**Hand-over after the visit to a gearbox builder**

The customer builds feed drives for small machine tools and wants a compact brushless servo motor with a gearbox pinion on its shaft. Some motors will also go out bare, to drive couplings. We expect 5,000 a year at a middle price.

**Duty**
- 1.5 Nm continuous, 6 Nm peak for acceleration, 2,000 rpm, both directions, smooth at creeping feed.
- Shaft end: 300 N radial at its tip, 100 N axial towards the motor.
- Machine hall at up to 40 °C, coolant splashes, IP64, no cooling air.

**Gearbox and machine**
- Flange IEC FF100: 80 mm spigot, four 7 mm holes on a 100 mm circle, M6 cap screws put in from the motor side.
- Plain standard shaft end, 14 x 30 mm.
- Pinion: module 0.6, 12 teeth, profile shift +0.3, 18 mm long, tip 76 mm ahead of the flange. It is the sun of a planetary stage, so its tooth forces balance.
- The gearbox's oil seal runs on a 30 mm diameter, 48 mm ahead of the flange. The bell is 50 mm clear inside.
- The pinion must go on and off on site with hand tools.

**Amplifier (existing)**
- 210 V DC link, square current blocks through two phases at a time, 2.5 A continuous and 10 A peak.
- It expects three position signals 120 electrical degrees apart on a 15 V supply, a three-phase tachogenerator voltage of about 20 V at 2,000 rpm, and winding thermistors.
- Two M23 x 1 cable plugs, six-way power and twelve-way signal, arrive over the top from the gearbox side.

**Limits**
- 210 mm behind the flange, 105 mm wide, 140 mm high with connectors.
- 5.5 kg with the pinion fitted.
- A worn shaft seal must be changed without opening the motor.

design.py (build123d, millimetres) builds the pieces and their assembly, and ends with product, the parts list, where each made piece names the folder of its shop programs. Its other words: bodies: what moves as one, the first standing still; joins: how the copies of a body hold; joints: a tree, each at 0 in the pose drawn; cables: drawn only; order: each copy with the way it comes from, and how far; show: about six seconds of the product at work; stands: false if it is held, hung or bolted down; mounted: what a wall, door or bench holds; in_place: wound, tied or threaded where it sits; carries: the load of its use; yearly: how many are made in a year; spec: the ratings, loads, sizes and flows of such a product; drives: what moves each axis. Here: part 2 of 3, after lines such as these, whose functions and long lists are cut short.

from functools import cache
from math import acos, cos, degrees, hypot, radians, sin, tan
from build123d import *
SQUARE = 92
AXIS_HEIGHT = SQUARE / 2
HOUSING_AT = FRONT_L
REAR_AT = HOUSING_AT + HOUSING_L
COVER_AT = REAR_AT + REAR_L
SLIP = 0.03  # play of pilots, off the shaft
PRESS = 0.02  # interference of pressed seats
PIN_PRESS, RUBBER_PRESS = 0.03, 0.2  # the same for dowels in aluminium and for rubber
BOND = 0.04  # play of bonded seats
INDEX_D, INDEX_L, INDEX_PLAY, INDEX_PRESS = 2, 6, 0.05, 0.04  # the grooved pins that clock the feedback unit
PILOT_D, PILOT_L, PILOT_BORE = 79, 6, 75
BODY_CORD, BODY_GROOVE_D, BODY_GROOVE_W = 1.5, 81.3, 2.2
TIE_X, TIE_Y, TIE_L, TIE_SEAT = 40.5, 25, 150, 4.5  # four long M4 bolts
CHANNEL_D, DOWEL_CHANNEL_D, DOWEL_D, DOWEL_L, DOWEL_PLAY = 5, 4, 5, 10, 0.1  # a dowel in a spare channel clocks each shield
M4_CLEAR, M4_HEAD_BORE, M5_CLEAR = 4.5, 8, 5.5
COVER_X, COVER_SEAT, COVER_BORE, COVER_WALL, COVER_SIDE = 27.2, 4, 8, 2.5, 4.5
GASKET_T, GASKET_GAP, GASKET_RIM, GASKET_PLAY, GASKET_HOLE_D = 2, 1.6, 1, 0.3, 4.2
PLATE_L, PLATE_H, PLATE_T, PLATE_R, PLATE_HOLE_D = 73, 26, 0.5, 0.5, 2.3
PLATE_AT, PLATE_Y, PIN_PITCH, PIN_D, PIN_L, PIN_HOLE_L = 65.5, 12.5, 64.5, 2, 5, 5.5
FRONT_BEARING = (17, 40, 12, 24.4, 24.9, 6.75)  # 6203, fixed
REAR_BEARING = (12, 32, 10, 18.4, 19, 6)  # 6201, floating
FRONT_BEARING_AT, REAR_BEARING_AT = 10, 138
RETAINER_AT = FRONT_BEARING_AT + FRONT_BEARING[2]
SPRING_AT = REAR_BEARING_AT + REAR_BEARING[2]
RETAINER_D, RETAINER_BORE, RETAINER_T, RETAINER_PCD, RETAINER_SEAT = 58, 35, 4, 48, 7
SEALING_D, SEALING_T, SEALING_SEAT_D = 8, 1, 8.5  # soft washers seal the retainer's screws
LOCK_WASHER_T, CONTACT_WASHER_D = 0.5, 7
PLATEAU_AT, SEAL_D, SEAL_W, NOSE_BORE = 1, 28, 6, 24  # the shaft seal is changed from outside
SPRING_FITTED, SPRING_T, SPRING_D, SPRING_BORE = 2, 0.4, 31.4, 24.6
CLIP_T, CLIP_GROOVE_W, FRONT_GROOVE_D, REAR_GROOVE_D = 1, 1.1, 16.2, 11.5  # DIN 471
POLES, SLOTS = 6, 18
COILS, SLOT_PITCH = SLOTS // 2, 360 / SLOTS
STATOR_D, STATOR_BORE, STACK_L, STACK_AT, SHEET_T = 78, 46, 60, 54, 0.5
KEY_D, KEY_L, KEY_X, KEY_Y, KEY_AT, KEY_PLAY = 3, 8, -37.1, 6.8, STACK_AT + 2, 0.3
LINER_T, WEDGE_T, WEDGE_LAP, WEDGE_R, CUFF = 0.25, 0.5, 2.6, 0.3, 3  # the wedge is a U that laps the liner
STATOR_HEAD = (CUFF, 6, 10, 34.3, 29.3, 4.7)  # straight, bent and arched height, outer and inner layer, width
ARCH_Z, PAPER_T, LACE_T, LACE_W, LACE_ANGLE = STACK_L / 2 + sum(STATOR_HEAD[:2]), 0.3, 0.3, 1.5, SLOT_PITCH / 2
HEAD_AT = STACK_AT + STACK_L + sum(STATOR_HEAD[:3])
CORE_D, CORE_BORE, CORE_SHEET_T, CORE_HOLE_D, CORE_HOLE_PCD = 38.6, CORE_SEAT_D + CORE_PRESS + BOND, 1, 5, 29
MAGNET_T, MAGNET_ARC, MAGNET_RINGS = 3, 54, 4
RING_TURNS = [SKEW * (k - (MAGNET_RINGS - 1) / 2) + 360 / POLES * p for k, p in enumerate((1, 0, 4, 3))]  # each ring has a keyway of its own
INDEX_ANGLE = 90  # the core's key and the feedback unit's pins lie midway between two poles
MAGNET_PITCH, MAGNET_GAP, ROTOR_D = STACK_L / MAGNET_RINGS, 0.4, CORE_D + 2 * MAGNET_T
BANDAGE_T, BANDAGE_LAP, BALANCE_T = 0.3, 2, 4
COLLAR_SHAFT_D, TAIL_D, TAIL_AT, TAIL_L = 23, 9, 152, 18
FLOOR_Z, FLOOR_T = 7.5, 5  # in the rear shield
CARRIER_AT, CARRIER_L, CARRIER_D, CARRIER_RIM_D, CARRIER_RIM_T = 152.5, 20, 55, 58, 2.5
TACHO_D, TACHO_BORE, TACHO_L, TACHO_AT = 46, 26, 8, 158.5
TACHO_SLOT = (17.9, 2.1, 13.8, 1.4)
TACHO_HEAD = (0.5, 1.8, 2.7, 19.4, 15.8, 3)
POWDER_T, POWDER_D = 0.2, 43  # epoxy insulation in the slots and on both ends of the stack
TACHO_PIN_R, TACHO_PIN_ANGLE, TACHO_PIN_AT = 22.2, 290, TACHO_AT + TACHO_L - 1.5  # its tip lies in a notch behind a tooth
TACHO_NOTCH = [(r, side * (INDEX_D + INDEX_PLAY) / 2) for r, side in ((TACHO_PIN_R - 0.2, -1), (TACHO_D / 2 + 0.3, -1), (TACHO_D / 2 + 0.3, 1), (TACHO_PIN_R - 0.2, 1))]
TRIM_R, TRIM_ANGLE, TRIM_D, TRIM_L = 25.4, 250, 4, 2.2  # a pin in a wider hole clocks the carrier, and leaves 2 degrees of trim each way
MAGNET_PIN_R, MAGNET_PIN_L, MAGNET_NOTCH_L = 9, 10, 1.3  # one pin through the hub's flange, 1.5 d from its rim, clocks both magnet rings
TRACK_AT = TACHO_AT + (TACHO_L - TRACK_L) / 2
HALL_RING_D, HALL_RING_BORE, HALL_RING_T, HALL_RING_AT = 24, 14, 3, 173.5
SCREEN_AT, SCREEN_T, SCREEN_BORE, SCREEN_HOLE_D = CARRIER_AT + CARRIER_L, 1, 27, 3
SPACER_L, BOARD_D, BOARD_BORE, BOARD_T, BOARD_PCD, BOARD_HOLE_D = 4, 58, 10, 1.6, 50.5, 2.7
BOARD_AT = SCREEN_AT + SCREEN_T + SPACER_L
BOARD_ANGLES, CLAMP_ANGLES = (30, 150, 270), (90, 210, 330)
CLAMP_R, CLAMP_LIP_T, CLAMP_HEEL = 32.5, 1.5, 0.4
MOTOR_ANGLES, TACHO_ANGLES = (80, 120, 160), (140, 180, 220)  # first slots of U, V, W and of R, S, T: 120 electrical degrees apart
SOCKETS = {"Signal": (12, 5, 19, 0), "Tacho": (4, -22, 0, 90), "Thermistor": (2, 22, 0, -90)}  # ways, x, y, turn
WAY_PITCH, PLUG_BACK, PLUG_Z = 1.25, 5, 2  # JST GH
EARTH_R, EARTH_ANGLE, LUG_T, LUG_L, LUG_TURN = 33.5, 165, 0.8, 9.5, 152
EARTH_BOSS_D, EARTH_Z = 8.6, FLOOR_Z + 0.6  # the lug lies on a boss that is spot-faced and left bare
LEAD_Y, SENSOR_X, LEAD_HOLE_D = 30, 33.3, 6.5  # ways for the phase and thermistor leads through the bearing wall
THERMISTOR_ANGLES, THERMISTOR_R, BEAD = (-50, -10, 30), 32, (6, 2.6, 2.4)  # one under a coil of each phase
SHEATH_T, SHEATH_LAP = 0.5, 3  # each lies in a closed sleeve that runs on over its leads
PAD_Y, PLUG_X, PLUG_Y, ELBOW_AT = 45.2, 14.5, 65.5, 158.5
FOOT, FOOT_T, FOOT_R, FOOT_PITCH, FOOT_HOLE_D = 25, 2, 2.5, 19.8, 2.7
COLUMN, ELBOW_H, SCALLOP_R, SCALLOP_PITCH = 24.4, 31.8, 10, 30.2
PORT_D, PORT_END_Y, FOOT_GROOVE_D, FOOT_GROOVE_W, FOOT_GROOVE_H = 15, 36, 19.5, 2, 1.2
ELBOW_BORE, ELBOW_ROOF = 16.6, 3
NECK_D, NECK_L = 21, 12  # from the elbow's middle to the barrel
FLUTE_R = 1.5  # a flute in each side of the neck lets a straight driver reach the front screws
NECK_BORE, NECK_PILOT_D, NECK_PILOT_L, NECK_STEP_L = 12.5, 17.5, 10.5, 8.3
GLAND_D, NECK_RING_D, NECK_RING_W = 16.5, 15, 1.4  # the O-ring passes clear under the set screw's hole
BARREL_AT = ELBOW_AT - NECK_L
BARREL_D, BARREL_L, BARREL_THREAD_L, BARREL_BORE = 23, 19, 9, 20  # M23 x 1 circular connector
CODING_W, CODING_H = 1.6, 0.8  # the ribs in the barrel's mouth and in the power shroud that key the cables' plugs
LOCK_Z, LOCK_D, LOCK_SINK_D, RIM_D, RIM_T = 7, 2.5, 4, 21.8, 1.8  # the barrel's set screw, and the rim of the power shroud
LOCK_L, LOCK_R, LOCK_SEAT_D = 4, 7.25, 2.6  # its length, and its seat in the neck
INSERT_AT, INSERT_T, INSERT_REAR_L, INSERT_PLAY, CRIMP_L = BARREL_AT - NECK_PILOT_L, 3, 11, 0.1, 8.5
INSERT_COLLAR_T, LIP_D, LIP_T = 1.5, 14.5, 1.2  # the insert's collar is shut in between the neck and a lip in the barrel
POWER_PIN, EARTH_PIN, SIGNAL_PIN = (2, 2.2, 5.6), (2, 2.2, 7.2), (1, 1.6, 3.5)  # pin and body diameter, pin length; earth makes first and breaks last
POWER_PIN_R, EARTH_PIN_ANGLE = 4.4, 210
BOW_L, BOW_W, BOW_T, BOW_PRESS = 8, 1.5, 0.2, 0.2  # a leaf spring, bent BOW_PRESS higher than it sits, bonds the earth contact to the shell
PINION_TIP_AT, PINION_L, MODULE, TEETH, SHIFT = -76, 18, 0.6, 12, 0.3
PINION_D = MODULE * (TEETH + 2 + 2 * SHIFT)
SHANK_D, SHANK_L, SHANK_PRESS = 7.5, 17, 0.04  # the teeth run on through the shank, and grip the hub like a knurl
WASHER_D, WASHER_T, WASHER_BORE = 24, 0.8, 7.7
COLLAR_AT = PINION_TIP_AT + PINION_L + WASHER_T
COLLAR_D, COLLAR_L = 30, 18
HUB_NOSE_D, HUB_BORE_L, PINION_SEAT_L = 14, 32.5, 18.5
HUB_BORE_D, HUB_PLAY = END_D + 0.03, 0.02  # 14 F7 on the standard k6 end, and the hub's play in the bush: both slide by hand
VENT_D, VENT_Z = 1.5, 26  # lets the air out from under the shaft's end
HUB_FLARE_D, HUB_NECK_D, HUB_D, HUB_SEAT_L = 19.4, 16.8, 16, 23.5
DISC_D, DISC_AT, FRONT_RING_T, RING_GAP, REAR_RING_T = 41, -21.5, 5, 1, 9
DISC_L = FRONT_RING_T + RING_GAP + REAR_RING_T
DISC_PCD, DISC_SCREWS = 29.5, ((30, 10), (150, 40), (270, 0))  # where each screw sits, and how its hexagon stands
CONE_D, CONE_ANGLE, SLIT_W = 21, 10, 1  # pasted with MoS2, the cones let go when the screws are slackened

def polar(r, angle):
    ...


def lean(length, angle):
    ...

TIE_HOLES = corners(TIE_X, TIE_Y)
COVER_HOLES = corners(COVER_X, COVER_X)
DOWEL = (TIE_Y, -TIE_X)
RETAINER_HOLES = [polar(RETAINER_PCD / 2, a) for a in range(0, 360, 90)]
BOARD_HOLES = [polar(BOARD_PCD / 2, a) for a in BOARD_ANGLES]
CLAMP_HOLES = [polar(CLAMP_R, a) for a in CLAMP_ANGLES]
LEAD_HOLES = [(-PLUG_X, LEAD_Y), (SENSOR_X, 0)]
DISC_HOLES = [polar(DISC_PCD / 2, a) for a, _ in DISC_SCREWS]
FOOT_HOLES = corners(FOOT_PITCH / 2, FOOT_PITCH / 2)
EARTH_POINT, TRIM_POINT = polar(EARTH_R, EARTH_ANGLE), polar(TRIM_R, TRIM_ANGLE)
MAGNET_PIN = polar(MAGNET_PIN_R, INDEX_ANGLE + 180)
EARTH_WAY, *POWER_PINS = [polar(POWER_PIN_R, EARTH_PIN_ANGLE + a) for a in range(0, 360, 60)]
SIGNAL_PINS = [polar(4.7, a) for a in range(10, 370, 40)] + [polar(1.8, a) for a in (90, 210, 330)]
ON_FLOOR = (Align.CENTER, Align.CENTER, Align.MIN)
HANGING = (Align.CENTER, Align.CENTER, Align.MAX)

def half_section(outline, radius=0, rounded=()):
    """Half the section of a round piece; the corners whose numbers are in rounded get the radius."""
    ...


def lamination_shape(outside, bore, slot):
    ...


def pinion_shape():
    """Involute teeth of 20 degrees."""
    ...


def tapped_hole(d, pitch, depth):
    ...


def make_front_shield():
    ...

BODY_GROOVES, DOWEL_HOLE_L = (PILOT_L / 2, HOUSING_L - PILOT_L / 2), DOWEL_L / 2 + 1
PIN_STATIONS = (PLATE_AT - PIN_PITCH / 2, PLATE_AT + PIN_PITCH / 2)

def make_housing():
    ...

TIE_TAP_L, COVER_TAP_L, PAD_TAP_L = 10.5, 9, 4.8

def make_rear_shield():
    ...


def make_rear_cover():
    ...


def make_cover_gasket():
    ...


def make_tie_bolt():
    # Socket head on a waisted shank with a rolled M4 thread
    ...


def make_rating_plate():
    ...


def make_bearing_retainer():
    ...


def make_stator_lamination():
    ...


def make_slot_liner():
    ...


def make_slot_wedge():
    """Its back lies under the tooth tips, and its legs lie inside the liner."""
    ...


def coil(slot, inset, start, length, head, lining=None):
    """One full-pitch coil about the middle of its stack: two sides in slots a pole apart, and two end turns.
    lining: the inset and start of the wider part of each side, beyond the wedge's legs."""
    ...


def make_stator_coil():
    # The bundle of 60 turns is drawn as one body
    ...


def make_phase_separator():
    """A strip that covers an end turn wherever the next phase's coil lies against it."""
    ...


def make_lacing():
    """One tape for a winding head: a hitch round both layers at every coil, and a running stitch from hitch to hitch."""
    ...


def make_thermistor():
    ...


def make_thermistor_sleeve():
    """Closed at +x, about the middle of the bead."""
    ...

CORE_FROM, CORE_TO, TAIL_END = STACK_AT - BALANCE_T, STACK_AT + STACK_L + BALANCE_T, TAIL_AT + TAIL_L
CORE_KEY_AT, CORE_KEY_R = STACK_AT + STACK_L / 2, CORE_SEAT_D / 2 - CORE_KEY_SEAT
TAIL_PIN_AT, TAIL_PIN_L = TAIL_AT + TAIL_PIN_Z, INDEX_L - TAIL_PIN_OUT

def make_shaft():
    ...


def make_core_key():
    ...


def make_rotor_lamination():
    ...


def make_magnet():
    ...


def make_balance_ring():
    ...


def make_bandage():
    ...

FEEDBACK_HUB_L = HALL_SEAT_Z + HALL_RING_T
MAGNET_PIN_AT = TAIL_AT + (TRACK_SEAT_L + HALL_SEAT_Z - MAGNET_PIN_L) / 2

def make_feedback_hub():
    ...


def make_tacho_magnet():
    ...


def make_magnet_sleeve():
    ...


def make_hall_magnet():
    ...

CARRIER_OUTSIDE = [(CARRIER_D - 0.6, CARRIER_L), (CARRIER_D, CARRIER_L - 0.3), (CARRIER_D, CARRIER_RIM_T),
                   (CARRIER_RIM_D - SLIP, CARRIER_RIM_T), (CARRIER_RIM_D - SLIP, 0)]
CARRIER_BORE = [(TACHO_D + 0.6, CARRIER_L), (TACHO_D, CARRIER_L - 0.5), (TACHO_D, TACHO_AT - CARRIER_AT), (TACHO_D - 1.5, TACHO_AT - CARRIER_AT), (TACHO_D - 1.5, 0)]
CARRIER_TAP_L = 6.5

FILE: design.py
def make_feedback_carrier():
    with BuildPart() as carrier:
        revolve(half_section([*CARRIER_OUTSIDE, *CARRIER_BORE[::-1]]), Axis.Z)
        chamfer(carrier.edges().group_by(Axis.Z)[0].sort_by(SortBy.RADIUS)[-1], 0.3)
        with Locations(*[(x, y, CARRIER_L) for x, y in BOARD_HOLES]):
            add(tapped_hole(2.5, 0.45, CARRIER_TAP_L), mode=Mode.SUBTRACT)
        with Locations(Rot(0, 0, TACHO_PIN_ANGLE) * Location((0, 0, TACHO_PIN_AT - CARRIER_AT), (0, 90, 0))):
            Cylinder(INDEX_D / 2, CARRIER_D, align=ON_FLOOR, mode=Mode.SUBTRACT)
        with Locations(TRIM_POINT):
            Cylinder(TRIM_D / 2, TRIM_L, align=ON_FLOOR, mode=Mode.SUBTRACT)
        with Locations((*TRIM_POINT, TRIM_L)):
            Cone(TRIM_D / 2, 0, lean(TRIM_D / 2, 31), align=ON_FLOOR, mode=Mode.SUBTRACT)
    return carrier.part


def make_tacho_lamination():
    with BuildPart() as sheet:
        extrude(lamination_shape(TACHO_D - BOND, TACHO_BORE, TACHO_SLOT), SHEET_T)
        with BuildSketch():
            Polygon(*TACHO_NOTCH, align=None, rotation=TACHO_PIN_ANGLE)
        extrude(amount=SHEET_T, mode=Mode.SUBTRACT)
    return sheet.part


def make_tacho_insulation():
    """The skin of epoxy powder that is fused on the bonded stack; bore and rim stay bare."""
    centre, radius, shoulder, opening = TACHO_SLOT
    coated = lamination_shape(POWDER_D, TACHO_BORE, (centre, radius - POWDER_T, shoulder + POWDER_T, opening - 2 * POWDER_T))
    with BuildPart() as skin:
        extrude(Pos(0, 0, -POWDER_T) * coated, TACHO_L + 2 * POWDER_T, dir=(0, 0, 1))
        extrude(lamination_shape(TACHO_D, TACHO_BORE, TACHO_SLOT), TACHO_L, dir=(0, 0, 1), mode=Mode.SUBTRACT)
    return skin.part


def make_tacho_coil():
    # The bundle of 320 turns is drawn as one body
    return coil(TACHO_SLOT, POWDER_T, TACHO_SLOT[2] + 2 * POWDER_T, TACHO_L, TACHO_HEAD)


SCREEN_HOLES = [polar(TACHO_HEAD[3], a) for a in TACHO_ANGLES]
SCREEN_HOLES.insert(1, polar(TACHO_HEAD[4] + 0.7, TACHO_ANGLES[0] + SLOT_PITCH))  # R, star point, S, T


def make_magnetic_shield():
    with BuildPart() as screen:
        with BuildSketch():
            Circle(BOARD_D / 2)
            Circle(SCREEN_BORE / 2, mode=Mode.SUBTRACT)
            with Locations(*BOARD_HOLES):
                Circle(BOARD_HOLE_D / 2, mode=Mode.SUBTRACT)
            with Locations(*SCREEN_HOLES):
                Circle(SCREEN_HOLE_D / 2, mode=Mode.SUBTRACT)
        extrude(amount=SCREEN_T)
    return screen.part


def make_hall_board():
    with BuildPart() as board:
        with BuildSketch():
            Circle(BOARD_D / 2)
            Circle(BOARD_BORE / 2, mode=Mode.SUBTRACT)
            with Locations(*BOARD_HOLES):
                Circle(BOARD_HOLE_D / 2, mode=Mode.SUBTRACT)
        extrude(amount=BOARD_T)
    return board.part


def make_socket(ways):
    """Side-entry board socket JST GH, its mouth toward +y."""
    span = (ways - 1) * WAY_PITCH
    with BuildPart() as socket:
        with Locations((0, 0.425, 0)):
            Box(span + 4.5, 4.05, 4.25, align=ON_FLOOR)
        with Locations((0, 1.25, PLUG_Z)):
            Box(span + 2.5, 4, 2.8, mode=Mode.SUBTRACT)
        with Locations((0, 1.25, PLUG_Z + 1.4)):  # keyway
            Box(1.6, 4, 0.9, mode=Mode.SUBTRACT)
    return socket.part


def make_plug(ways):
    span = (ways - 1) * WAY_PITCH
    with BuildPart() as plug:
        with Locations((0, PLUG_BACK, PLUG_Z)):
            Box(span + 2.5 + PRESS, PLUG_BACK + 0.75, 2.8, align=(Align.CENTER, Align.MAX, Align.CENTER))
        with Locations((0, PLUG_BACK, PLUG_Z + 1.4)):  # key
            Box(1.5, PLUG_BACK, 0.8, align=(Align.CENTER, Align.MAX, Align.CENTER))
    return plug.part


def make_servo_clamp():
    """It stands on a heel on +x, so that its screw levers the lip down on the carrier's rim."""
    rise = CARRIER_AT + CARRIER_RIM_T - REAR_AT - FLOOR_Z
    with BuildPart() as clamp:
        revolve(half_section([(3.2, 0), (6.6, 0), (6.6, rise), (9.6, rise), (9.6, rise + CLAMP_LIP_T), (3.2, rise + CLAMP_LIP_T)]), Axis.Z)
        with Locations((2, 0, 0)):
            Box(10, 10, CLAMP_HEEL, align=(Align.MAX, Align.CENTER, Align.MIN), mode=Mode.SUBTRACT)
    return clamp.part


def make_grommet(hole, wall):
    """Its flange stands on z = 0, and its bead springs out behind the wall."""
    bore, outside, flange, bead = hole - 1.4, hole + RUBBER_PRESS, hole + 1.4, hole + 0.6
    with BuildPart() as grommet:
        revolve(half_section([(bore, -wall - 0.6), (hole - 0.4, -wall - 0.6), (bead, -wall), (outside, -wall), (outside, 0),
                              (flange, 0), (flange, 0.6), (bore, 0.6)]), Axis.Z)
    return grommet.part


def make_earth_lug():
    with BuildPart() as lug:
        with BuildSketch():
            Circle(3.8)
            with Locations((0, -LUG_L / 2)):
                Rectangle(3, LUG_L)
            Circle(4.3 / 2, mode=Mode.SUBTRACT)
        extrude(amount=LUG_T)
        with Locations(Location((0, -LUG_L, 1.8), (-90, 0, 0))):
            Cylinder(1.7, 5, align=ON_FLOOR)
    return lug.part


# ---------------------------------------------------------------- Connectors
NECK_H = PLUG_Y - PAD_Y
GLAND_Z, LIP_Z = NECK_RING_W - NECK_PILOT_L, -NECK_PILOT_L - INSERT_COLLAR_T
SHROUD_L = BARREL_L + LIP_Z - LIP_T


def make_connector_elbow():
    """It stands on its bare foot on z = 0; the neck is cast with it, and leaves toward -x."""
    neck = [(0, NECK_L), (NECK_D, NECK_L), (NECK_D, 0), (NECK_PILOT_D - SLIP, 0), (NECK_PILOT_D - SLIP, -NECK_STEP_L), (GLAND_D - SLIP, -NECK_STEP_L),
            (GLAND_D - SLIP, GLAND_Z), (NECK_RING_D, GLAND_Z), (NECK_RING_D, 0.2 - NECK_PILOT_L), (NECK_RING_D - 0.4, -NECK_PILOT_L), (0, -NECK_PILOT_L)]
    shoulder = Location((-NECK_L, 0, NECK_H), (0, 90, 0))
    with BuildPart() as elbow:
        with BuildSketch():
            Rectangle(COLUMN, COLUMN)
        extrude(amount=ELBOW_H, taper=2)
        with GridLocations(SCALLOP_PITCH, SCALLOP_PITCH, 2, 2):
            Cone(SCALLOP_R, SCALLOP_R + lean(ELBOW_H, 1), ELBOW_H, align=ON_FLOOR, mode=Mode.SUBTRACT)
        chamfer(elbow.edges().group_by(Axis.Z)[-1], 0.3)
        with BuildSketch():
            RectangleRounded(FOOT, FOOT, FOOT_R)
        extrude(amount=FOOT_T, taper=2)
        revolve(shoulder * half_section(neck), Axis((0, 0, NECK_H), (1, 0, 0)))
        with Locations(*FOOT_HOLES):
            Cylinder(FOOT_HOLE_D / 2, FOOT_T, align=ON_FLOOR, mode=Mode.SUBTRACT)
        with Locations(*[(x, y, FOOT_T) for x, y in FOOT_HOLES]):
            Cylinder(FLUTE_R, ELBOW_H, align=ON_FLOOR, mode=Mode.SUBTRACT)
        # Way for the leads, rounded where they turn
        revolve(half_section([(0, 0), (ELBOW_BORE, 0), (ELBOW_BORE - 1.4, ELBOW_H - ELBOW_ROOF), (0, ELBOW_H - ELBOW_ROOF)], 1.5, (2,)), Axis.Z, mode=Mode.SUBTRACT)
        with Locations(shoulder * Pos(0, 0, NECK_L)):
            Cylinder(NECK_BORE / 2, NECK_L + NECK_PILOT_L, align=HANGING, mode=Mode.SUBTRACT)
        fillet([e for e in elbow.edges(Select.LAST) if e.geom_type == GeomType.BSPLINE], 0.6)
        # Blind seat of the set screw, on the wet side of the O-ring
        with Locations(Location((-NECK_L - LOCK_Z, -LOCK_R, NECK_H), (90, 0, 0))):
            Cylinder(LOCK_SEAT_D / 2, 2, align=ON_FLOOR, mode=Mode.SUBTRACT)
    return elbow.part


def make_connector_barrel():
    mouth, lip = -BARREL_L, LIP_Z - LIP_T
    with BuildPart() as barrel:
        revolve(half_section([(BARREL_D - 1.2, mouth), (BARREL_D, mouth + 0.6), (BARREL_D, 0), (NECK_PILOT_D + 0.8, 0), (NECK_PILOT_D, -0.6),
                              (NECK_PILOT_D, -NECK_STEP_L), (GLAND_D, GLAND_Z), (GLAND_D, LIP_Z), (LIP_D, LIP_Z), (LIP_D, lip), (BARREL_BORE, lip),
                              (BARREL_BORE, mouth + 0.4), (BARREL_BORE + 0.4, mouth)]), Axis.Z)
        for bore, z, length in ((BARREL_BORE, lip, SHROUD_L - 0.5), (LIP_D, LIP_Z, LIP_T)):  # keys for the cable's plug and for the insert
            with Locations((bore / 2, 0, z)):
                Box(2 * CODING_H, CODING_W, length, align=HANGING)
        with Locations(Location((-BARREL_D / 2, 0, -LOCK_Z), (0, -90, 0))):
            CounterSinkHole(LOCK_D / 2, LOCK_SINK_D / 2, 5, 90)
    return barrel.part


def make_power_shroud():
    """The insulating sleeve in the power barrel's mouth, from the barrel's lip on z = 0."""
    bore, outside = BARREL_BORE - 2 * CODING_H, BARREL_BORE + 2 * PRESS
    with BuildPart() as shroud:
        revolve(half_section([(bore, 0), (outside - 0.6, 0), (outside, -0.3), (outside, -SHROUD_L), (RIM_D, -SHROUD_L), (RIM_D, -SHROUD_L - RIM_T),
                              (bore, -SHROUD_L - RIM_T)]), Axis.Z)
        with Locations((BARREL_BORE / 2, 0, 0)):
            Box(4 * CODING_H, CODING_W + INSERT_PLAY, SHROUD_L, align=HANGING, mode=Mode.SUBTRACT)
        # The barrel's rib clocks the shroud, and the shroud's own rib keys the cable's plug from the rim on
        with Locations((CODING_H - bore / 2, 0, 0)):
            Box(1.5 * CODING_H, CODING_W, SHROUD_L + RIM_T, align=(Align.MAX, Align.CENTER, Align.MAX))
    return shroud.part


def insert(pins, pin):
    """Contact carrier whose collar bears on the neck at z = 0, with a keyed nose and a rear spigot that insulates the crimps."""
    with BuildPart() as carrier:
        revolve(half_section([(0, -INSERT_T), (LIP_D - INSERT_PLAY, -INSERT_T), (LIP_D - INSERT_PLAY, -INSERT_COLLAR_T), (GLAND_D - INSERT_PLAY, -INSERT_COLLAR_T),
                              (GLAND_D - INSERT_PLAY, 0), (NECK_BORE - INSERT_PLAY, 0), (NECK_BORE - INSERT_PLAY, INSERT_REAR_L - 0.3),
                              (NECK_BORE - INSERT_PLAY - 0.6, INSERT_REAR_L), (0, INSERT_REAR_L)]), Axis.Z)
        with Locations((LIP_D / 2, 0, -INSERT_COLLAR_T)):
            Box(2 * CODING_H + INSERT_PLAY, CODING_W + INSERT_PLAY, INSERT_T, align=HANGING, mode=Mode.SUBTRACT)
        with Locations(*[(x, y, -INSERT_T) for x, y in pins]):
            Cylinder(pin[1] / 2, INSERT_T + INSERT_REAR_L, align=ON_FLOOR, mode=Mode.SUBTRACT)
    return carrier.part


def make_power_insert():
    with BuildPart() as carrier:
        add(insert([EARTH_WAY, *POWER_PINS], POWER_PIN))
        with Locations(Location((*EARTH_WAY, CRIMP_L / 2), (0, 0, EARTH_PIN_ANGLE))):  # window of the earth spring
            Box(NECK_BORE / 2, BOW_W + INSERT_PLAY, BOW_L + 2 * INSERT_PLAY, align=(Align.MIN, Align.CENTER, Align.CENTER), mode=Mode.SUBTRACT)
    return carrier.part


def make_signal_insert():
    return insert(SIGNAL_PINS, SIGNAL_PIN)


def make_earth_spring():
    """A bow whose feet stand on the earth contact at x = 0; its crown presses on the bare bore of the neck."""
    rise = (NECK_BORE - EARTH_PIN[1] - PRESS) / 2 - POWER_PIN_R - BOW_T
    with BuildPart() as spring:
        with BuildSketch(Plane.XZ):
            with BuildLine():
                for x in (0, BOW_T):
                    ThreePointArc((x, -BOW_L / 2), (x + rise, 0), (x, BOW_L / 2))
                for z in (-BOW_L / 2, BOW_L / 2):
                    Line((0, z), (BOW_T, z))
            make_face()
        extrude(amount=BOW_W / 2, both=True)
    return spring.part


def make_contact(pin):
    d, body, length = pin
    with BuildPart() as contact:
        revolve(half_section([(0, -INSERT_T - length), (d, -INSERT_T - length), (d, -INSERT_T), (body + PRESS, -INSERT_T),
                              (body + PRESS, CRIMP_L), (0, CRIMP_L)], 0.45 * d, (1,)), Axis.Z)
    return contact.part


# ---------------------------------------------------------------- Gearbox input adapter
HUB_L, HUB_FIT, NOSE_FIT, SHANK_FIT = -COLLAR_AT, HUB_D - HUB_PLAY, HUB_NOSE_D + PRESS, SHANK_D + SHANK_PRESS
FLARE_R = (HUB_FLARE_D - HUB_NECK_D) / 2
HUB_FRONT = [(NOSE_FIT - 1, 0), (NOSE_FIT, 1), (NOSE_FIT, COLLAR_L), (HUB_FLARE_D, COLLAR_L), (HUB_FLARE_D, COLLAR_L + 0.5)]
HUB_REAR = [(HUB_FIT - 0.6, HUB_L), (HUB_FIT, HUB_L - 0.3), (HUB_FIT, HUB_L - HUB_SEAT_L), (HUB_NECK_D, HUB_L - HUB_SEAT_L),
            (HUB_NECK_D, COLLAR_L + 0.5 + FLARE_R), (HUB_FLARE_D, COLLAR_L + 0.5)]
HUB_BORE = [(HUB_BORE_D + 0.6, HUB_L), (HUB_BORE_D, HUB_L - 0.3), (HUB_BORE_D, HUB_L - HUB_BORE_L), (0, HUB_L - HUB_BORE_L)]
PINION_SEAT = [(SHANK_D + 0.4, 0), (SHANK_D, 0.35), (SHANK_D, PINION_SEAT_L), (0, PINION_SEAT_L)]


def make_adapter_hub():
    # A web between its two bores keeps the gearbox's oil from the clamp
    with BuildPart() as hub:
        revolve(half_section([*PINION_SEAT[::-1], *HUB_FRONT, (HUB_NECK_D, COLLAR_L + 0.5), *HUB_REAR[-2::-1], *HUB_BORE]), Axis.Z)
        with Locations(Location((0, 0, VENT_Z), (90, 0, 0))):
            Cylinder(VENT_D / 2, HUB_D, align=ON_FLOOR, mode=Mode.SUBTRACT)
        with Locations((0, 0, COLLAR_L + 0.5)):  # flare from the neck into the collar
            add(plain_ring(HUB_NECK_D - 1, HUB_FLARE_D, FLARE_R))
        with Locations((0, 0, COLLAR_L + 0.5 + FLARE_R)):
            Torus(HUB_FLARE_D / 2, FLARE_R, mode=Mode.SUBTRACT)
    return hub.part


COLLAR_OUTSIDE = [(COLLAR_D - 1.4, 0), (COLLAR_D, 2.4), (COLLAR_D, COLLAR_L - 0.6), (COLLAR_D - 1.2, COLLAR_L)]
COLLAR_BORE = [(HUB_NOSE_D + 1, 0), (HUB_NOSE_D, 0.5), (HUB_NOSE_D, COLLAR_L - 0.5), (HUB_NOSE_D + 1, COLLAR_L)]


def make_seal_collar():
    # The hard track for the gearbox's input seal, pressed on the tough hub
    with BuildPart() as collar:
        revolve(half_section([*COLLAR_OUTSIDE, *COLLAR_BORE[::-1]]), Axis.Z)
    return collar.part


PINION_BLANK = [(PINION_D - 0.8, 0), (PINION_D, 0.4), (PINION_D, PINION_L), (SHANK_FIT, PINION_L),
                (SHANK_FIT, PINION_L + SHANK_L - 1), (SHANK_FIT - 0.6, PINION_L + SHANK_L)]


def make_pinion():
    with BuildPart() as pinion:
        extrude(pinion_shape(), PINION_L + SHANK_L, dir=(0, 0, 1))
        revolve(half_section([(0, 0), *PINION_BLANK, (0, PINION_L + SHANK_L)]), Axis.Z, mode=Mode.INTERSECT)
    return pinion.part


def make_thrust_washer():
    return plain_ring(WASHER_BORE, WASHER_D, WASHER_T)


APEX_Z = FRONT_RING_T + RING_GAP / 2


def cone_d(z):
    """Diameter of the double cone, z behind the shrink disc's front face."""
    return CONE_D - 2 * lean(abs(z - APEX_Z), CONE_ANGLE)


def clamp_ring_outlines(start, length, edge):
    return ([(DISC_D - 2 * edge, 0), (DISC_D, edge), (DISC_D, length - edge), (DISC_D - 2 * edge, length)],
            [(cone_d(start), 0), (cone_d(start + length), length)])


FRONT_RING = clamp_ring_outlines(0, FRONT_RING_T, 0.7)
REAR_RING = clamp_ring_outlines(FRONT_RING_T + RING_GAP, REAR_RING_T, 0.5)
BUSH_OUTSIDE = [(cone_d(z), z) for z in (0, APEX_Z, DISC_L)]
BUSH_BORE = [(HUB_D + 0.6, 0), (HUB_D, 0.3), (HUB_D, DISC_L - 0.3), (HUB_D + 0.6, DISC_L)]


def clamp_ring(outlines, hole):
    with BuildPart() as ring:
        revolve(half_section([*outlines[0], *outlines[1][::-1]]), Axis.Z)
        with Locations(*DISC_HOLES):
            Cylinder(hole / 2, DISC_L, align=ON_FLOOR, mode=Mode.SUBTRACT)
    return ring.part


def make_front_clamp_ring():
    return clamp_ring(FRONT_RING, M5_CLEAR)


def make_rear_clamp_ring():
    return clamp_ring(REAR_RING, 5)


def make_taper_bush():
    with BuildPart() as bush:
        revolve(half_section([*BUSH_OUTSIDE, *BUSH_BORE[::-1]]), Axis.Z)
        Box(CONE_D, SLIT_W, DISC_L, align=(Align.MIN, Align.CENTER, Align.MIN), mode=Mode.SUBTRACT)
    return bush.part


# ---------------------------------------------------------------- Standard parts
def plain_ring(bore, outside, length):
    with BuildPart() as ring:
        with BuildSketch():
            Circle(outside / 2)
            Circle(bore / 2, mode=Mode.SUBTRACT)
        extrude(amount=length)
    return ring.part


def shank_outline(d, length):
    return [(0, -length), (0.77 * d, -length), (d, 0.12 * d - length), (d, 0)]


def make_cap_screw(d, length):
    """ISO 4762"""
    head, key = {2.5: (4.5, 2), 3: (5.5, 2.5), 4: (7, 3)}[d]
    with BuildPart() as screw:
        revolve(half_section([*shank_outline(d, length), (head, 0), (head, 0.9 * d), (head - 0.17 * d, d), (0, d)]), Axis.Z)
        with BuildSketch(Plane.XY.offset(d)):
            RegularPolygon(key / 2, 6, major_radius=False)
        extrude(amount=-0.55 * d, mode=Mode.SUBTRACT)
    return screw.part


def make_clamp_screw():
    """ISO 4017 M5 x 14"""
    with BuildPart() as screw:
        with BuildSketch():
            RegularPolygon(4, 6, major_radius=False)
        extrude(amount=3.5)
        revolve(half_section([(0, 0), (7.9, 0), (9.4, 0.5), (9.4, 3), (7.9, 3.5), (0, 3.5)]), Axis.Z, mode=Mode.INTERSECT)
        revolve(half_section([*shank_outline(5, 14), (0, 0)]), Axis.Z)
    return screw.part


def make_set_screw():
    """ISO 4026"""
    with BuildPart() as screw:
        revolve(half_section([*shank_outline(LOCK_D, LOCK_L), (0, 0)]), Axis.Z)
        with BuildSketch():
            RegularPolygon(0.65, 6, major_radius=False)
        extrude(amount=-1.2, mode=Mode.SUBTRACT)
    return screw.part


def make_dowel(d, length):
    """ISO 2338"""
    with BuildPart() as dowel:
        Cylinder(d / 2, length, align=ON_FLOOR)
        chamfer(dowel.edges().filter_by(GeomType.CIRCLE), d / 10)
    return dowel.part


def make_grooved_pin(length, start, end):
    """The ridges of its grooves are drawn as a plain band from start to end"""
    with BuildPart() as pin:
        add(make_dowel(INDEX_D, length))
        with Locations((0, 0, start)):
            Cylinder((INDEX_D + INDEX_PRESS) / 2, end - start, align=ON_FLOOR)
    return pin.part


def make_drive_pin():
    with BuildPart() as pin:
        revolve(half_section([*shank_outline(PIN_D + PRESS, PIN_L), (4, 0), (4, 1.4), (0, 1.4)], 1.3, (5,)), Axis.Z)
    return pin.part


def make_bearing_ring(bearing, inner):
    """The inner ring has its groove; the outer one is drawn with its seals and with the row of balls as one ring"""
    bore, outside, width, inner_d, outer_d, ball_d = bearing
    pitch_r = (bore + outside) / 4
    with BuildPart() as ring:
        add(plain_ring(bore, inner_d, width) if inner else plain_ring(outer_d, outside, width))
        chamfer(ring.edges().filter_by(GeomType.CIRCLE).group_by(SortBy.RADIUS)[0 if inner else -1], 0.3)
        with Locations((0, 0, width / 2)):
            if inner:
                Torus(pitch_r, ball_d / 2 + 0.01, mode=Mode.SUBTRACT)
            else:
                Torus(pitch_r, ball_d / 2)
    return ring.part


def make_circlip(groove_d, width):
    """DIN 471"""
    with BuildPart() as clip:
        with BuildSketch():
            with Locations((0, -0.25 * width)):
                Circle(groove_d / 2 + 0.75 * width)
            with Locations((-1.9, groove_d / 2 + 1.3), (1.9, groove_d / 2 + 1.3)):
                Circle(1.7)
                Circle(0.85, mode=Mode.SUBTRACT)
            Circle(groove_d / 2, mode=Mode.SUBTRACT)
            Rectangle(0.8, groove_d, align=(Align.CENTER, Align.MIN), mode=Mode.SUBTRACT)
        extrude(amount=CLIP_T)
    return clip.part


def make_wave_spring():
    """Three waves; 3.8 mm free, squeezed to its fitted height, it pushes the floating bearing forward."""
    waves, steps, rise = 3, 12, SPRING_FITTED - SPRING_T
    with BuildPart() as spring:
        for wave in range(waves):
            sections = []
            for k in range(steps + 1):
                z = rise * (1 - cos(radians(360 * k / steps))) / 2
                section = half_section([(SPRING_BORE, z), (SPRING_D, z), (SPRING_D, z + SPRING_T), (SPRING_BORE, z + SPRING_T)])
                sections.append(Rot(0, 0, 360 / waves * (wave + k / steps)) * section)
            loft(sections, ruled=True)
    return spring.part


def make_shaft_seal():
    """DIN 3760 A 17 x 28 x 6, its lip toward the outside."""
    lip = FRONT_BEARING[0] - 0.3
    with BuildPart() as seal:
        revolve(half_section([(SEAL_D + RUBBER_PRESS, 0), (SEAL_D + RUBBER_PRESS, SEAL_W), (18, SEAL_W), (18, 3), (lip, 1.6), (18, 0.6), (20.6, 0.6),
                              (20.6, SEAL_W - 1.4), (25, SEAL_W - 1.4), (25, 0)]), Axis.Z)
    return seal.part


def make_o_ring(mean_d, cord):
    with BuildPart() as ring:
        Torus(mean_d / 2, cord / 2)
    return ring.part


# ---------------------------------------------------------------- Places
MOTOR = Location(Plane((0, 0, AXIS_HEIGHT), x_dir=(0, 1, 0), z_dir=(1, 0, 0)))
REVERSED = Rot(180, 0, 0)
SHEETS, CORE_SHEETS, TACHO_SHEETS = round(STACK_L / SHEET_T), round(STACK_L / CORE_SHEET_T), round(TACHO_L / SHEET_T)
SLOT_ANGLES = [k * SLOT_PITCH for k in range(SLOTS)]
COIL_ANGLES = SLOT_ANGLES[::2]
SIDES = (-PLUG_X, PLUG_X)  # power, signal
FLOOR_AT, LUG_AT = REAR_AT + FLOOR_Z, REAR_AT + EARTH_Z
MIDDLE_AT, PACK = STACK_AT + STACK_L / 2, CORE_SHEETS // MAGNET_RINGS
BEAD_AT = MIDDLE_AT + ARCH_Z - SHEATH_T - BEAD[2] / 2


def at(z, x=0, y=0, turn=0):
    """A place z behind the flange face, x to the side of the axis and y above it."""
    return MOTOR * Pos(x, y, z) * Rot(0, 0, turn)


def radial(z, r, angle):
    """A place r from the axis, whose z points outward."""
    return at(z, turn=angle) * Location((r, 0, 0), (0, 90, 0))


def on_board(name):
    _, x, y, turn = SOCKETS[name]
    return at(BOARD_AT + BOARD_T, x, y, turn)


def on_pad(side, x=0, y=0, z=0):
    return Pos(ELBOW_AT + x, side + y, AXIS_HEIGHT + PAD_Y + z)


if __name__ == "__main__":
    stator_sheet, core_sheet, tacho_sheet = make_stator_lamination(), make_rotor_lamination(), make_tacho_lamination()
    liner, wedge, stator_coil, tacho_coil = make_slot_liner(), make_slot_wedge(), make_stator_coil(), make_tacho_coil()
    separator, lacing, thermistor, sheath = make_phase_separator(), make_lacing(), make_thermistor(), make_thermistor_sleeve()
    magnet, balance_ring, elbow, index_pin = make_magnet(), make_balance_ring(), make_connector_elbow(), make_grooved_pin(INDEX_L, 0.5, INDEX_L / 2)
    tie_bolt, retainer_screw, cover_screw = make_tie_bolt(), make_cap_screw(4, 20), make_cap_screw(4, 12)

    foot_screw, board_screw, servo_screw = make_cap_screw(2.5, 6), make_cap_screw(2.5, 12), make_cap_screw(3, 8)
    clamp_screw, set_screw, dowel, drive_pin = make_clamp_screw(), make_set_screw(), make_dowel(DOWEL_D, DOWEL_L), make_drive_pin()
    body_ring = make_o_ring((PILOT_D + BODY_GROOVE_D) / 2, BODY_CORD)
    foot_ring, neck_ring = make_o_ring(FOOT_GROOVE_D, BODY_CORD), make_o_ring((GLAND_D + NECK_RING_D) / 2, 1)
    barrel, power_contact, signal_contact = make_connector_barrel(), make_contact(POWER_PIN), make_contact(SIGNAL_PIN)
    servo_clamp, spacer = make_servo_clamp(), plain_ring(BOARD_HOLE_D, 5, SPACER_L)
    wall_grommet, screen_grommet = make_grommet(LEAD_HOLE_D, FLOOR_T), make_grommet(SCREEN_HOLE_D, SCREEN_T)
    sealing_washer, lock_washer = plain_ring(4.2, SEALING_D, SEALING_T), plain_ring(4.3, 8, LOCK_WASHER_T)
    contact_washer = plain_ring(4.3, CONTACT_WASHER_D, LOCK_WASHER_T)
    plate_side = at(PLATE_AT, -SQUARE / 2, PLATE_Y) * Rot(0, -90, 0)
    assembly = Compound(children=[
        at(HOUSING_AT) * make_housing(),  # Housing-1
        at(0) * make_front_shield(),  # Front shield-1
        at(REAR_AT) * make_rear_shield(),  # Rear shield-1
        at(COVER_AT) * make_rear_cover(),  # Rear cover-1
        at(COVER_AT + (GASKET_GAP - GASKET_T) / 2) * make_cover_gasket(),  # Cover gasket-1
        *[at(HOUSING_AT + z) * body_ring for z in BODY_GROOVES],  # Body O-ring
        *[at(z - DOWEL_L / 2, *DOWEL) * dowel for z in (HOUSING_AT, REAR_AT)],  # Dowel
        *[at(TIE_SEAT, x, y) * REVERSED * tie_bolt for x, y in TIE_HOLES],  # Tie bolt
        *[at(COVER_AT + COVER_SEAT, x, y) * contact_washer for x, y in COVER_HOLES],  # Contact washer
        *[at(COVER_AT + COVER_SEAT + LOCK_WASHER_T, x, y) * cover_screw for x, y in COVER_HOLES],  # Cover screw
        plate_side * make_rating_plate(),  # Rating plate-1
        *[plate_side * Pos(z - PLATE_AT, 0, PLATE_T) * drive_pin for z in PIN_STATIONS],  # Drive pin
        *[at(STACK_AT + k * SHEET_T) * stator_sheet for k in range(SHEETS)],  # Stator lamination
        at(KEY_AT, KEY_X, KEY_Y) * Rot(0, -90, 0) * make_dowel(KEY_D, KEY_L),  # Stator pin-1
        *[at(STACK_AT - CUFF, turn=a) * liner for a in SLOT_ANGLES],  # Slot liner
        *[at(STACK_AT - CUFF, turn=a) * wedge for a in SLOT_ANGLES],  # Slot wedge
        *[at(MIDDLE_AT, turn=a) * stator_coil for a in COIL_ANGLES],  # Stator coil
        *[at(MIDDLE_AT + z, turn=a) * separator for z in (-ARCH_Z - STATOR_HEAD[2], ARCH_Z) for a in COIL_ANGLES],  # Phase separator
        *[at(MIDDLE_AT, turn=LACE_ANGLE) * end * Pos(0, 0, ARCH_Z) * lacing for end in (REVERSED, Location())],  # Lacing
        *[at(BEAD_AT, *polar(THERMISTOR_R, a), a) * thermistor for a in THERMISTOR_ANGLES],  # Thermistor
        *[at(BEAD_AT, *polar(THERMISTOR_R, a), a) * sheath for a in THERMISTOR_ANGLES],  # Thermistor sleeve
        at(0) * make_shaft(),  # Shaft-1
        radial(CORE_KEY_AT, CORE_KEY_R, INDEX_ANGLE) * make_core_key(),  # Core key-1
        *[at(STACK_AT + k * CORE_SHEET_T, turn=RING_TURNS[k // PACK]) * core_sheet for k in range(CORE_SHEETS)],  # Rotor lamination
        *[at(STACK_AT + k * MAGNET_PITCH + MAGNET_GAP / 2, turn=RING_TURNS[k] + 360 / POLES * p) * magnet for k in range(MAGNET_RINGS) for p in range(POLES)],  # Magnet
        *[at(z) * balance_ring for z in (CORE_FROM, CORE_TO - BALANCE_T)],  # Balance ring
        at(STACK_AT - BANDAGE_LAP) * make_bandage(),  # Bandage-1
        at(FRONT_BEARING_AT) * make_bearing_ring(FRONT_BEARING, True),  # Front bearing inner ring-1
        at(FRONT_BEARING_AT) * make_bearing_ring(FRONT_BEARING, False),  # Front bearing outer ring-1
        at(REAR_BEARING_AT) * make_bearing_ring(REAR_BEARING, True),  # Rear bearing inner ring-1
        at(REAR_BEARING_AT) * make_bearing_ring(REAR_BEARING, False),  # Rear bearing outer ring-1
        at(FRONT_BEARING_AT - CLIP_T) * make_circlip(FRONT_GROOVE_D, 2.3),  # Front circlip-1
        at(SPRING_AT) * make_circlip(REAR_GROOVE_D, 1.8),  # Rear circlip-1
        at(RETAINER_AT) * make_bearing_retainer(),  # Bearing retainer-1
        *[at(RETAINER_SEAT - SEALING_T, x, y) * sealing_washer for x, y in RETAINER_HOLES],  # Sealing washer
        *[at(RETAINER_SEAT - SEALING_T, x, y) * REVERSED * retainer_screw for x, y in RETAINER_HOLES],  # Retainer screw
        at(PLATEAU_AT) * make_shaft_seal(),  # Shaft seal-1
        at(SPRING_AT) * make_wave_spring(),  # Wave spring-1
        radial(TAIL_PIN_AT, TAIL_D / 2 - TAIL_PIN_L, INDEX_ANGLE) * index_pin,  # Index pin-1
        radial(TACHO_PIN_AT, TACHO_PIN_R + INDEX_L, TACHO_PIN_ANGLE) * REVERSED * index_pin,  # Index pin-2
        at(FLOOR_AT - FLOOR_T, *TRIM_POINT) * index_pin,  # Index pin-3
        at(TAIL_AT) * make_feedback_hub(),  # Feedback hub-1
        at(MAGNET_PIN_AT, *MAGNET_PIN) * make_grooved_pin(MAGNET_PIN_L, MAGNET_PIN_L / 4, 3 * MAGNET_PIN_L / 4),  # Magnet pin-1
        at(TRACK_AT) * make_tacho_magnet(),  # Tacho magnet-1
        at(TRACK_AT) * make_magnet_sleeve(),  # Magnet sleeve-1
        at(HALL_RING_AT) * make_hall_magnet(),  # Hall magnet-1
        at(TAIL_AT + FEEDBACK_HUB_L) * lock_washer,  # Lock washer-1
        at(TAIL_AT + FEEDBACK_HUB_L + LOCK_WASHER_T) * make_cap_screw(4, 16),  # Hub screw-1
        at(CARRIER_AT) * make_feedback_carrier(),  # Feedback carrier-1
        *[at(TACHO_AT + k * SHEET_T) * tacho_sheet for k in range(TACHO_SHEETS)],  # Tacho lamination
        at(TACHO_AT) * make_tacho_insulation(),  # Tacho insulation-1
        *[at(TACHO_AT + TACHO_L / 2, turn=a + SLOT_PITCH) * tacho_coil for a in COIL_ANGLES],  # Tacho coil
        *[at(FLOOR_AT, *polar(CLAMP_R, a), a) * servo_clamp for a in CLAMP_ANGLES],  # Servo clamp
        *[at(CARRIER_AT + CARRIER_RIM_T + CLAMP_LIP_T, x, y) * servo_screw for x, y in CLAMP_HOLES],  # Servo clamp screw
        at(SCREEN_AT) * make_magnetic_shield(),  # Magnetic shield-1
        *[at(SCREEN_AT + SCREEN_T, x, y) * screen_grommet for x, y in SCREEN_HOLES],  # Small grommet
        *[at(FLOOR_AT, x, y) * wall_grommet for x, y in LEAD_HOLES],  # Grommet
        *[at(SCREEN_AT + SCREEN_T, x, y) * spacer for x, y in BOARD_HOLES],  # Spacer
        at(BOARD_AT) * make_hall_board(),  # Hall board-1
        *[at(BOARD_AT + BOARD_T, x, y) * board_screw for x, y in BOARD_HOLES],  # Board screw
        on_board("Signal") * make_socket(SOCKETS["Signal"][0]),  # Signal socket-1
        on_board("Signal") * make_plug(SOCKETS["Signal"][0]),  # Signal plug-1
        on_board("Tacho") * make_socket(SOCKETS["Tacho"][0]),  # Tacho socket-1
        on_board("Tacho") * make_plug(SOCKETS["Tacho"][0]),  # Tacho plug-1
        on_board("Thermistor") * make_socket(SOCKETS["Thermistor"][0]),  # Thermistor socket-1
        on_board("Thermistor") * make_plug(SOCKETS["Thermistor"][0]),  # Thermistor plug-1
        at(LUG_AT, *EARTH_POINT, LUG_TURN) * make_earth_lug(),  # Earth lug-1
        at(LUG_AT + LUG_T, *EARTH_POINT) * lock_washer,  # Lock washer-2
        at(LUG_AT + LUG_T + LOCK_WASHER_T, *EARTH_POINT) * make_cap_screw(4, 8),  # Earth screw-1
        *[on_pad(side) * elbow for side in SIDES],  # Connector elbow
        *[on_pad(side, z=-FOOT_GROOVE_H / 2) * foot_ring for side in SIDES],  # Foot O-ring
        *[on_pad(side, x, y, FOOT_T) * foot_screw for side in SIDES for x, y in FOOT_HOLES],  # Foot screw
        *[at(INSERT_AT + NECK_RING_W / 2, side, PLUG_Y) * neck_ring for side in SIDES],  # Neck O-ring
        *[at(BARREL_AT, side, PLUG_Y) * barrel for side in SIDES],  # Connector barrel
        *[at(BARREL_AT - LOCK_Z, side - LOCK_R - LOCK_L, PLUG_Y) * Rot(0, -90, 0) * set_screw for side in SIDES],  # Set screw
        at(BARREL_AT + LIP_Z - LIP_T, -PLUG_X, PLUG_Y) * make_power_shroud(),  # Power shroud-1
        at(INSERT_AT, -PLUG_X, PLUG_Y) * make_power_insert(),  # Power insert-1
        at(INSERT_AT, PLUG_X, PLUG_Y) * make_signal_insert(),  # Signal insert-1
        *[at(INSERT_AT, x - PLUG_X, y + PLUG_Y) * power_contact for x, y in POWER_PINS],  # Power contact
        at(INSERT_AT, -PLUG_X, PLUG_Y) * Pos(EARTH_WAY) * make_contact(EARTH_PIN),  # Earth contact-1
        at(INSERT_AT + CRIMP_L / 2, -PLUG_X, PLUG_Y, EARTH_PIN_ANGLE) * Pos(POWER_PIN_R + (EARTH_PIN[1] + PRESS) / 2, 0, 0) * make_earth_spring(),  # Earth spring-1
        *[at(INSERT_AT, x + PLUG_X, y + PLUG_Y) * signal_contact for x, y in SIGNAL_PINS],  # Signal contact
        at(COLLAR_AT) * make_adapter_hub(),  # Adapter hub-1
        at(COLLAR_AT) * make_seal_collar(),  # Seal collar-1
        at(COLLAR_AT - WASHER_T) * make_thrust_washer(),  # Thrust washer-1
        at(PINION_TIP_AT) * make_pinion(),  # Pinion-1
        at(DISC_AT) * make_taper_bush(),  # Taper bush-1
        at(DISC_AT) * make_front_clamp_ring(),  # Front clamp ring-1
        at(DISC_AT + FRONT_RING_T + RING_GAP) * make_rear_clamp_ring(),  # Rear clamp ring-1
        *[at(DISC_AT, *polar(DISC_PCD / 2, a), turn) * REVERSED * clamp_screw for a, turn in DISC_SCREWS],  # Clamp screw
    ])


# ---------------------------------------------------------------- Leads
def way(x, y, z, heading):
    """A point of a lead and its direction, from the motor's own axes."""
    dx, dy, dz = heading
    size = hypot(dx, dy, dz)
    return ["stator", [round(z, 2), round(x, 2), round(AXIS_HEIGHT + y, 2)], [round(v / size, 3) for v in (dz, dx, dy)]]


def round_way(r, angle, z, sense=1, climb=0):
    """The same for a lead that runs round the axis."""
    return way(*polar(r, angle), z, (*polar(sense, angle + 90), climb))


def lead(d, colour, *through):
    return {"d": d, "finish": f"{colour} plastic", "through": list(through)}


AFT, FORE, UP = (0, 0, 1), (0, 0, -1), (0, 1, 0)
OUTER_LAYER, TACHO_HEAD_AT = STATOR_HEAD[3], TACHO_AT + TACHO_L + sum(TACHO_HEAD[:3])
PLUG_AT = BOARD_AT + BOARD_T + PLUG_Z


POWER_LEAD_D, BEND_R = 1.7, 5.2
LOOP_X, LOOP_Y, LOOP_AT = -14, 29, 171.5  # the spare length of the power leads lies in a loop under their port


def up_the_elbow(side, pin):
    """From the port in the rear shield to a contact; the leads keep the pattern of their contacts."""
    x, y, riser = side + pin[0], PLUG_Y + pin[1], ELBOW_AT + pin[1]
    return [way(x, PAD_Y - 4.5, riser, UP), way(x, y - BEND_R, riser, UP), way(x, y, riser - BEND_R, FORE), way(x, y, INSERT_AT + CRIMP_L, FORE)]


def spare_loop(layer, pin):
    """Drawn out, it lets a contact stand 30 mm clear of the neck."""
    y = LOOP_Y + layer * POWER_LEAD_D
    return [way(LOOP_X - BEND_R, y, LOOP_AT, AFT), way(LOOP_X, y, LOOP_AT + BEND_R, (1, 0, 0)), way(LOOP_X + BEND_R, y, LOOP_AT, FORE),
            *up_the_elbow(-PLUG_X, pin)]


def phase_lead(colour, angle, a, b, layer, pin):
    """a and b are the lead's place in the grommet."""
    x, y = polar(OUTER_LAYER, angle)
    toward = (-PLUG_X + a - x, LEAD_Y + b - y, 3)
    return lead(POWER_LEAD_D, colour, way(x, y, HEAD_AT, toward if abs(toward[0]) > 8 else AFT), way(-PLUG_X + a, LEAD_Y + b, REAR_AT + 2, AFT),
                way(-PLUG_X + a, LEAD_Y + b, FLOOR_AT + 0.6, AFT), *spare_loop(layer, pin))


def coil_links(head, z, first, d, rise):
    """Sleeved wires over a winding's rear head: three coils in series for each phase, whose ends meet in the star point."""
    outer, inner = head[3:5]
    series = [(a + 60, a + 120, outer, rise) for a in range(first, first + 240, 40)]
    star = [(a, a + 40, inner, 0.6 * rise) for a in (first + 300, first + 340)]
    return [lead(d, "yellow", round_way(inner, start, z, 1, 0.2 * height), round_way((inner + r) / 2, (start + end) / 2, z + height),
                 round_way(r, end, z, 1, -0.2 * height)) for start, end, r, height in series + star]


def signal_lead(k, colour, pin):
    ways, x, y, _ = SOCKETS["Signal"]
    x += (k - (ways - 1) / 2) * WAY_PITCH
    return lead(1, colour, way(x, y + PLUG_BACK, PLUG_AT, UP), way(x, y + PLUG_BACK + 2.5, PLUG_AT, UP), way(x, 30.5, PLUG_AT - 4, FORE),
                way(PLUG_X + pin[0] - 1, 31.5 - pin[1] / 3, ELBOW_AT + pin[1] + 7, FORE), *up_the_elbow(PLUG_X, pin))


def tacho_lead(k, colour, start):
    _, x, _, _ = SOCKETS["Tacho"]
    y, gap = (1.5 - k) * WAY_PITCH, BOARD_AT - 1.6
    toward = (-BOARD_D / 2 - start[0], y - start[1], 0)
    step = 2.8 / hypot(*toward)
    return lead(0.7, colour, way(*start, TACHO_HEAD_AT, AFT), way(*start, SCREEN_AT + 0.6, AFT),
                way(start[0] + step * toward[0], start[1] + step * toward[1], gap, toward), way(-BOARD_D / 2, y, gap, (-1, 0, 0)),
                way(-BOARD_D / 2 - 2.6, y, (gap + PLUG_AT) / 2, AFT), way(-BOARD_D / 2, y, PLUG_AT, (1, 0, 0)), way(x - PLUG_BACK, y, PLUG_AT, (1, 0, 0)))


SENSOR_LEAD_D, SENSOR_WAY_R = 1, 22.5


def bead_end(angle, side, sense):
    """Where a lead meets its thermistor, and the mouth of the sleeve; sense -1 leaves the bead, and 1 comes to it."""
    places = [[r + s for r, s in zip(polar(THERMISTOR_R - BEAD[0] / 2 - lap, angle), polar(side * 0.6, angle + 90))] for lap in (0, SHEATH_LAP)]
    return [way(*place, BEAD_AT, (*polar(sense, angle), 0)) for place in places[::-sense]]


def thermistor_link(start, end):
    return lead(SENSOR_LEAD_D, "white", *bead_end(start, 1, -1), round_way(SENSOR_WAY_R - 1.5, (start + end) / 2, BEAD_AT), *bead_end(end, -1, 1))


def thermistor_lead(angle, side):
    _, x, _, _ = SOCKETS["Thermistor"]
    y, riser = side * WAY_PITCH / 2, polar(SENSOR_WAY_R, angle + 1.5 * side)
    return lead(SENSOR_LEAD_D, "white", *bead_end(angle, side, -1), way(*riser, BEAD_AT + 3.5, AFT), way(*riser, HEAD_AT - 1, AFT),
                way((riser[0] + SENSOR_X) / 2, (riser[1] + y) / 2, HEAD_AT + 6.5, (SENSOR_X - riser[0], y - riser[1], 6)),
                way(SENSOR_X, y, REAR_AT + 1.5, AFT), way(SENSOR_X, y, PLUG_AT - 4, AFT),
                way(SENSOR_X - 4, y, PLUG_AT, (-1, 0, 0)), way(x + PLUG_BACK, y, PLUG_AT, (-1, 0, 0)))


SIGNAL_COLOURS = ("brown", "red", "orange", "yellow", "green", "blue", "violet", "grey", "white", "black", "pink", "#30b0b0")
LUG_END = [a + b for a, b in zip(EARTH_POINT, polar(LUG_L, LUG_TURN - 90))]
LEADS = [
    phase_lead("red", MOTOR_ANGLES[0], 1.2, -0.9, 1, POWER_PINS[0]), phase_lead("black", MOTOR_ANGLES[1], 0, 1, 3, POWER_PINS[2]),
    phase_lead("blue", MOTOR_ANGLES[2], -1.2, -0.9, 2, POWER_PINS[4]),
    lead(POWER_LEAD_D, "#7fb83a", way(*LUG_END, LUG_AT + 1.8, (*polar(1, LUG_TURN - 90), 0)), way(-22, 23, LUG_AT + 6.5, (0.6, 0.7, 1)), *spare_loop(0, EARTH_WAY)),
    *coil_links(STATOR_HEAD, HEAD_AT, MOTOR_ANGLES[0], 0.9, 2.5), *coil_links(TACHO_HEAD, TACHO_HEAD_AT, TACHO_ANGLES[0], 0.4, 0.6),
    *[signal_lead(k, colour, pin) for k, (colour, pin) in enumerate(zip(SIGNAL_COLOURS, sorted(SIGNAL_PINS)))],
    *[tacho_lead(k, colour, start) for k, (colour, start) in enumerate(zip(("red", "white", "black", "blue"), SCREEN_HOLES))],
    thermistor_lead(THERMISTOR_ANGLES[0], -1), thermistor_lead(THERMISTOR_ANGLES[-1], 1),
    *[thermistor_link(a, b) for a, b in zip(THERMISTOR_ANGLES, THERMISTOR_ANGLES[1:])],
]


# ---------------------------------------------------------------- Product
def copies(name, count):
    return [f"{name}-{k + 1}" for k in range(count)]


def put(*names, way=(1, 0, 0), travel=30):
    return {"put": [n if n[0] == "@" or n[-1].isdigit() else f"{n}-1" for n in names], "from": list(way), "travel": travel}


def one_by_one(names, **how):
    return [put(name, **how) for name in names]


def receptacle(k, contacts, barrel):
    """Each lead is threaded, contact first, from the chamber through port and elbow. In front of the neck the contacts click
    into their insert; the leads are drawn back as it goes in, and the barrel shuts it in."""
    screws = list(zip(copies("Foot screw", 8)[4 * k - 4:], FOOT_HOLES))
    return [put(f"Foot O-ring-{k}", way=TOP, travel=10), put(f"Connector elbow-{k}", way=TOP, travel=35),
            put(*[name for name, (x, _) in screws if x > 0], way=TOP, travel=40),
            {"put": [name for name, (x, _) in screws if x < 0], "path": [[0, 0, 6.5], [-20, 0, 0]]},
            put(f"Neck O-ring-{k}", way=FRONT, travel=10), put(contacts, way=FRONT, travel=15), put(barrel, way=FRONT, travel=20),
            put(f"Set screw-{k}", way=NEAR, travel=6)]


def bonded_stack(names):
    return [[a, b, "glue"] for a, b in zip(names, names[1:])]


def made(folder, material, finish, **more):
    return {"folder": folder, "material": material, "finish": finish, **more}


def bought(name, material, finish, grams, **more):
    return {"bought": name, "material": material, "finish": finish, "grams": grams, **more}


def thread(male, d, pitch, start, end):
    return {"male": male, "d": d, "pitch": pitch, "from": list(start), "to": list(end)}


PAINT, FRONT, TOP, NEAR = "#4b5058 paint", (-1, 0, 0), (0, 0, 1), (0, -1, 0)
STATOR_STACK, CORE_STACK, TACHO_STACK = copies("Stator lamination", SHEETS), copies("Rotor lamination", CORE_SHEETS), copies("Tacho lamination", TACHO_SHEETS)
LINERS, WEDGES, MAGNETS = copies("Slot liner", SLOTS), copies("Slot wedge", SLOTS), copies("Magnet", POLES * MAGNET_RINGS)
STATOR_COILS, TACHO_COILS = copies("Stator coil", COILS), copies("Tacho coil", COILS)
POWER_CONTACTS, SIGNAL_CONTACTS = copies("Power contact", len(POWER_PINS)), copies("Signal contact", len(SIGNAL_PINS))
WALL_GROMMETS, SCREEN_GROMMETS = copies("Grommet", len(LEAD_HOLES)), copies("Small grommet", len(SCREEN_HOLES))
COIL_IN_SLOT = [STATOR_COILS[(k if k % 2 == 0 else k - 3) // 2] for k in range(SLOTS)]
CORE_PACKS = [CORE_STACK[k * PACK:(k + 1) * PACK] for k in range(MAGNET_RINGS)]
SEPARATORS, LACINGS = copies("Phase separator", 2 * COILS), copies("Lacing", 2)
BEADS, SHEATHS = copies("Thermistor", len(THERMISTOR_ANGLES)), copies("Thermistor sleeve", len(THERMISTOR_ANGLES))
SENSED_COILS = [STATOR_COILS[int(a // (2 * SLOT_PITCH))] for a in THERMISTOR_ANGLES]

product = {
    "name": "Permanent magnet servo motor 1.5 Nm, 2000 rpm, with tachogenerator and gearbox pinion",
    "yearly": 5000,
    "pieces": {
        "Housing": made("housing", "aluminium 6063-T6", PAINT),
        "Front shield": made("front_shield", "aluminium A380", PAINT),
        "Rear shield": made("rear_shield", "aluminium A380", PAINT, threads=[thread(False, 4, 0.7, (x, y, 0), (x, y, TIE_TAP_L)) for x, y in TIE_HOLES]),
        "Rear cover": made("rear_cover", "aluminium A380", PAINT),
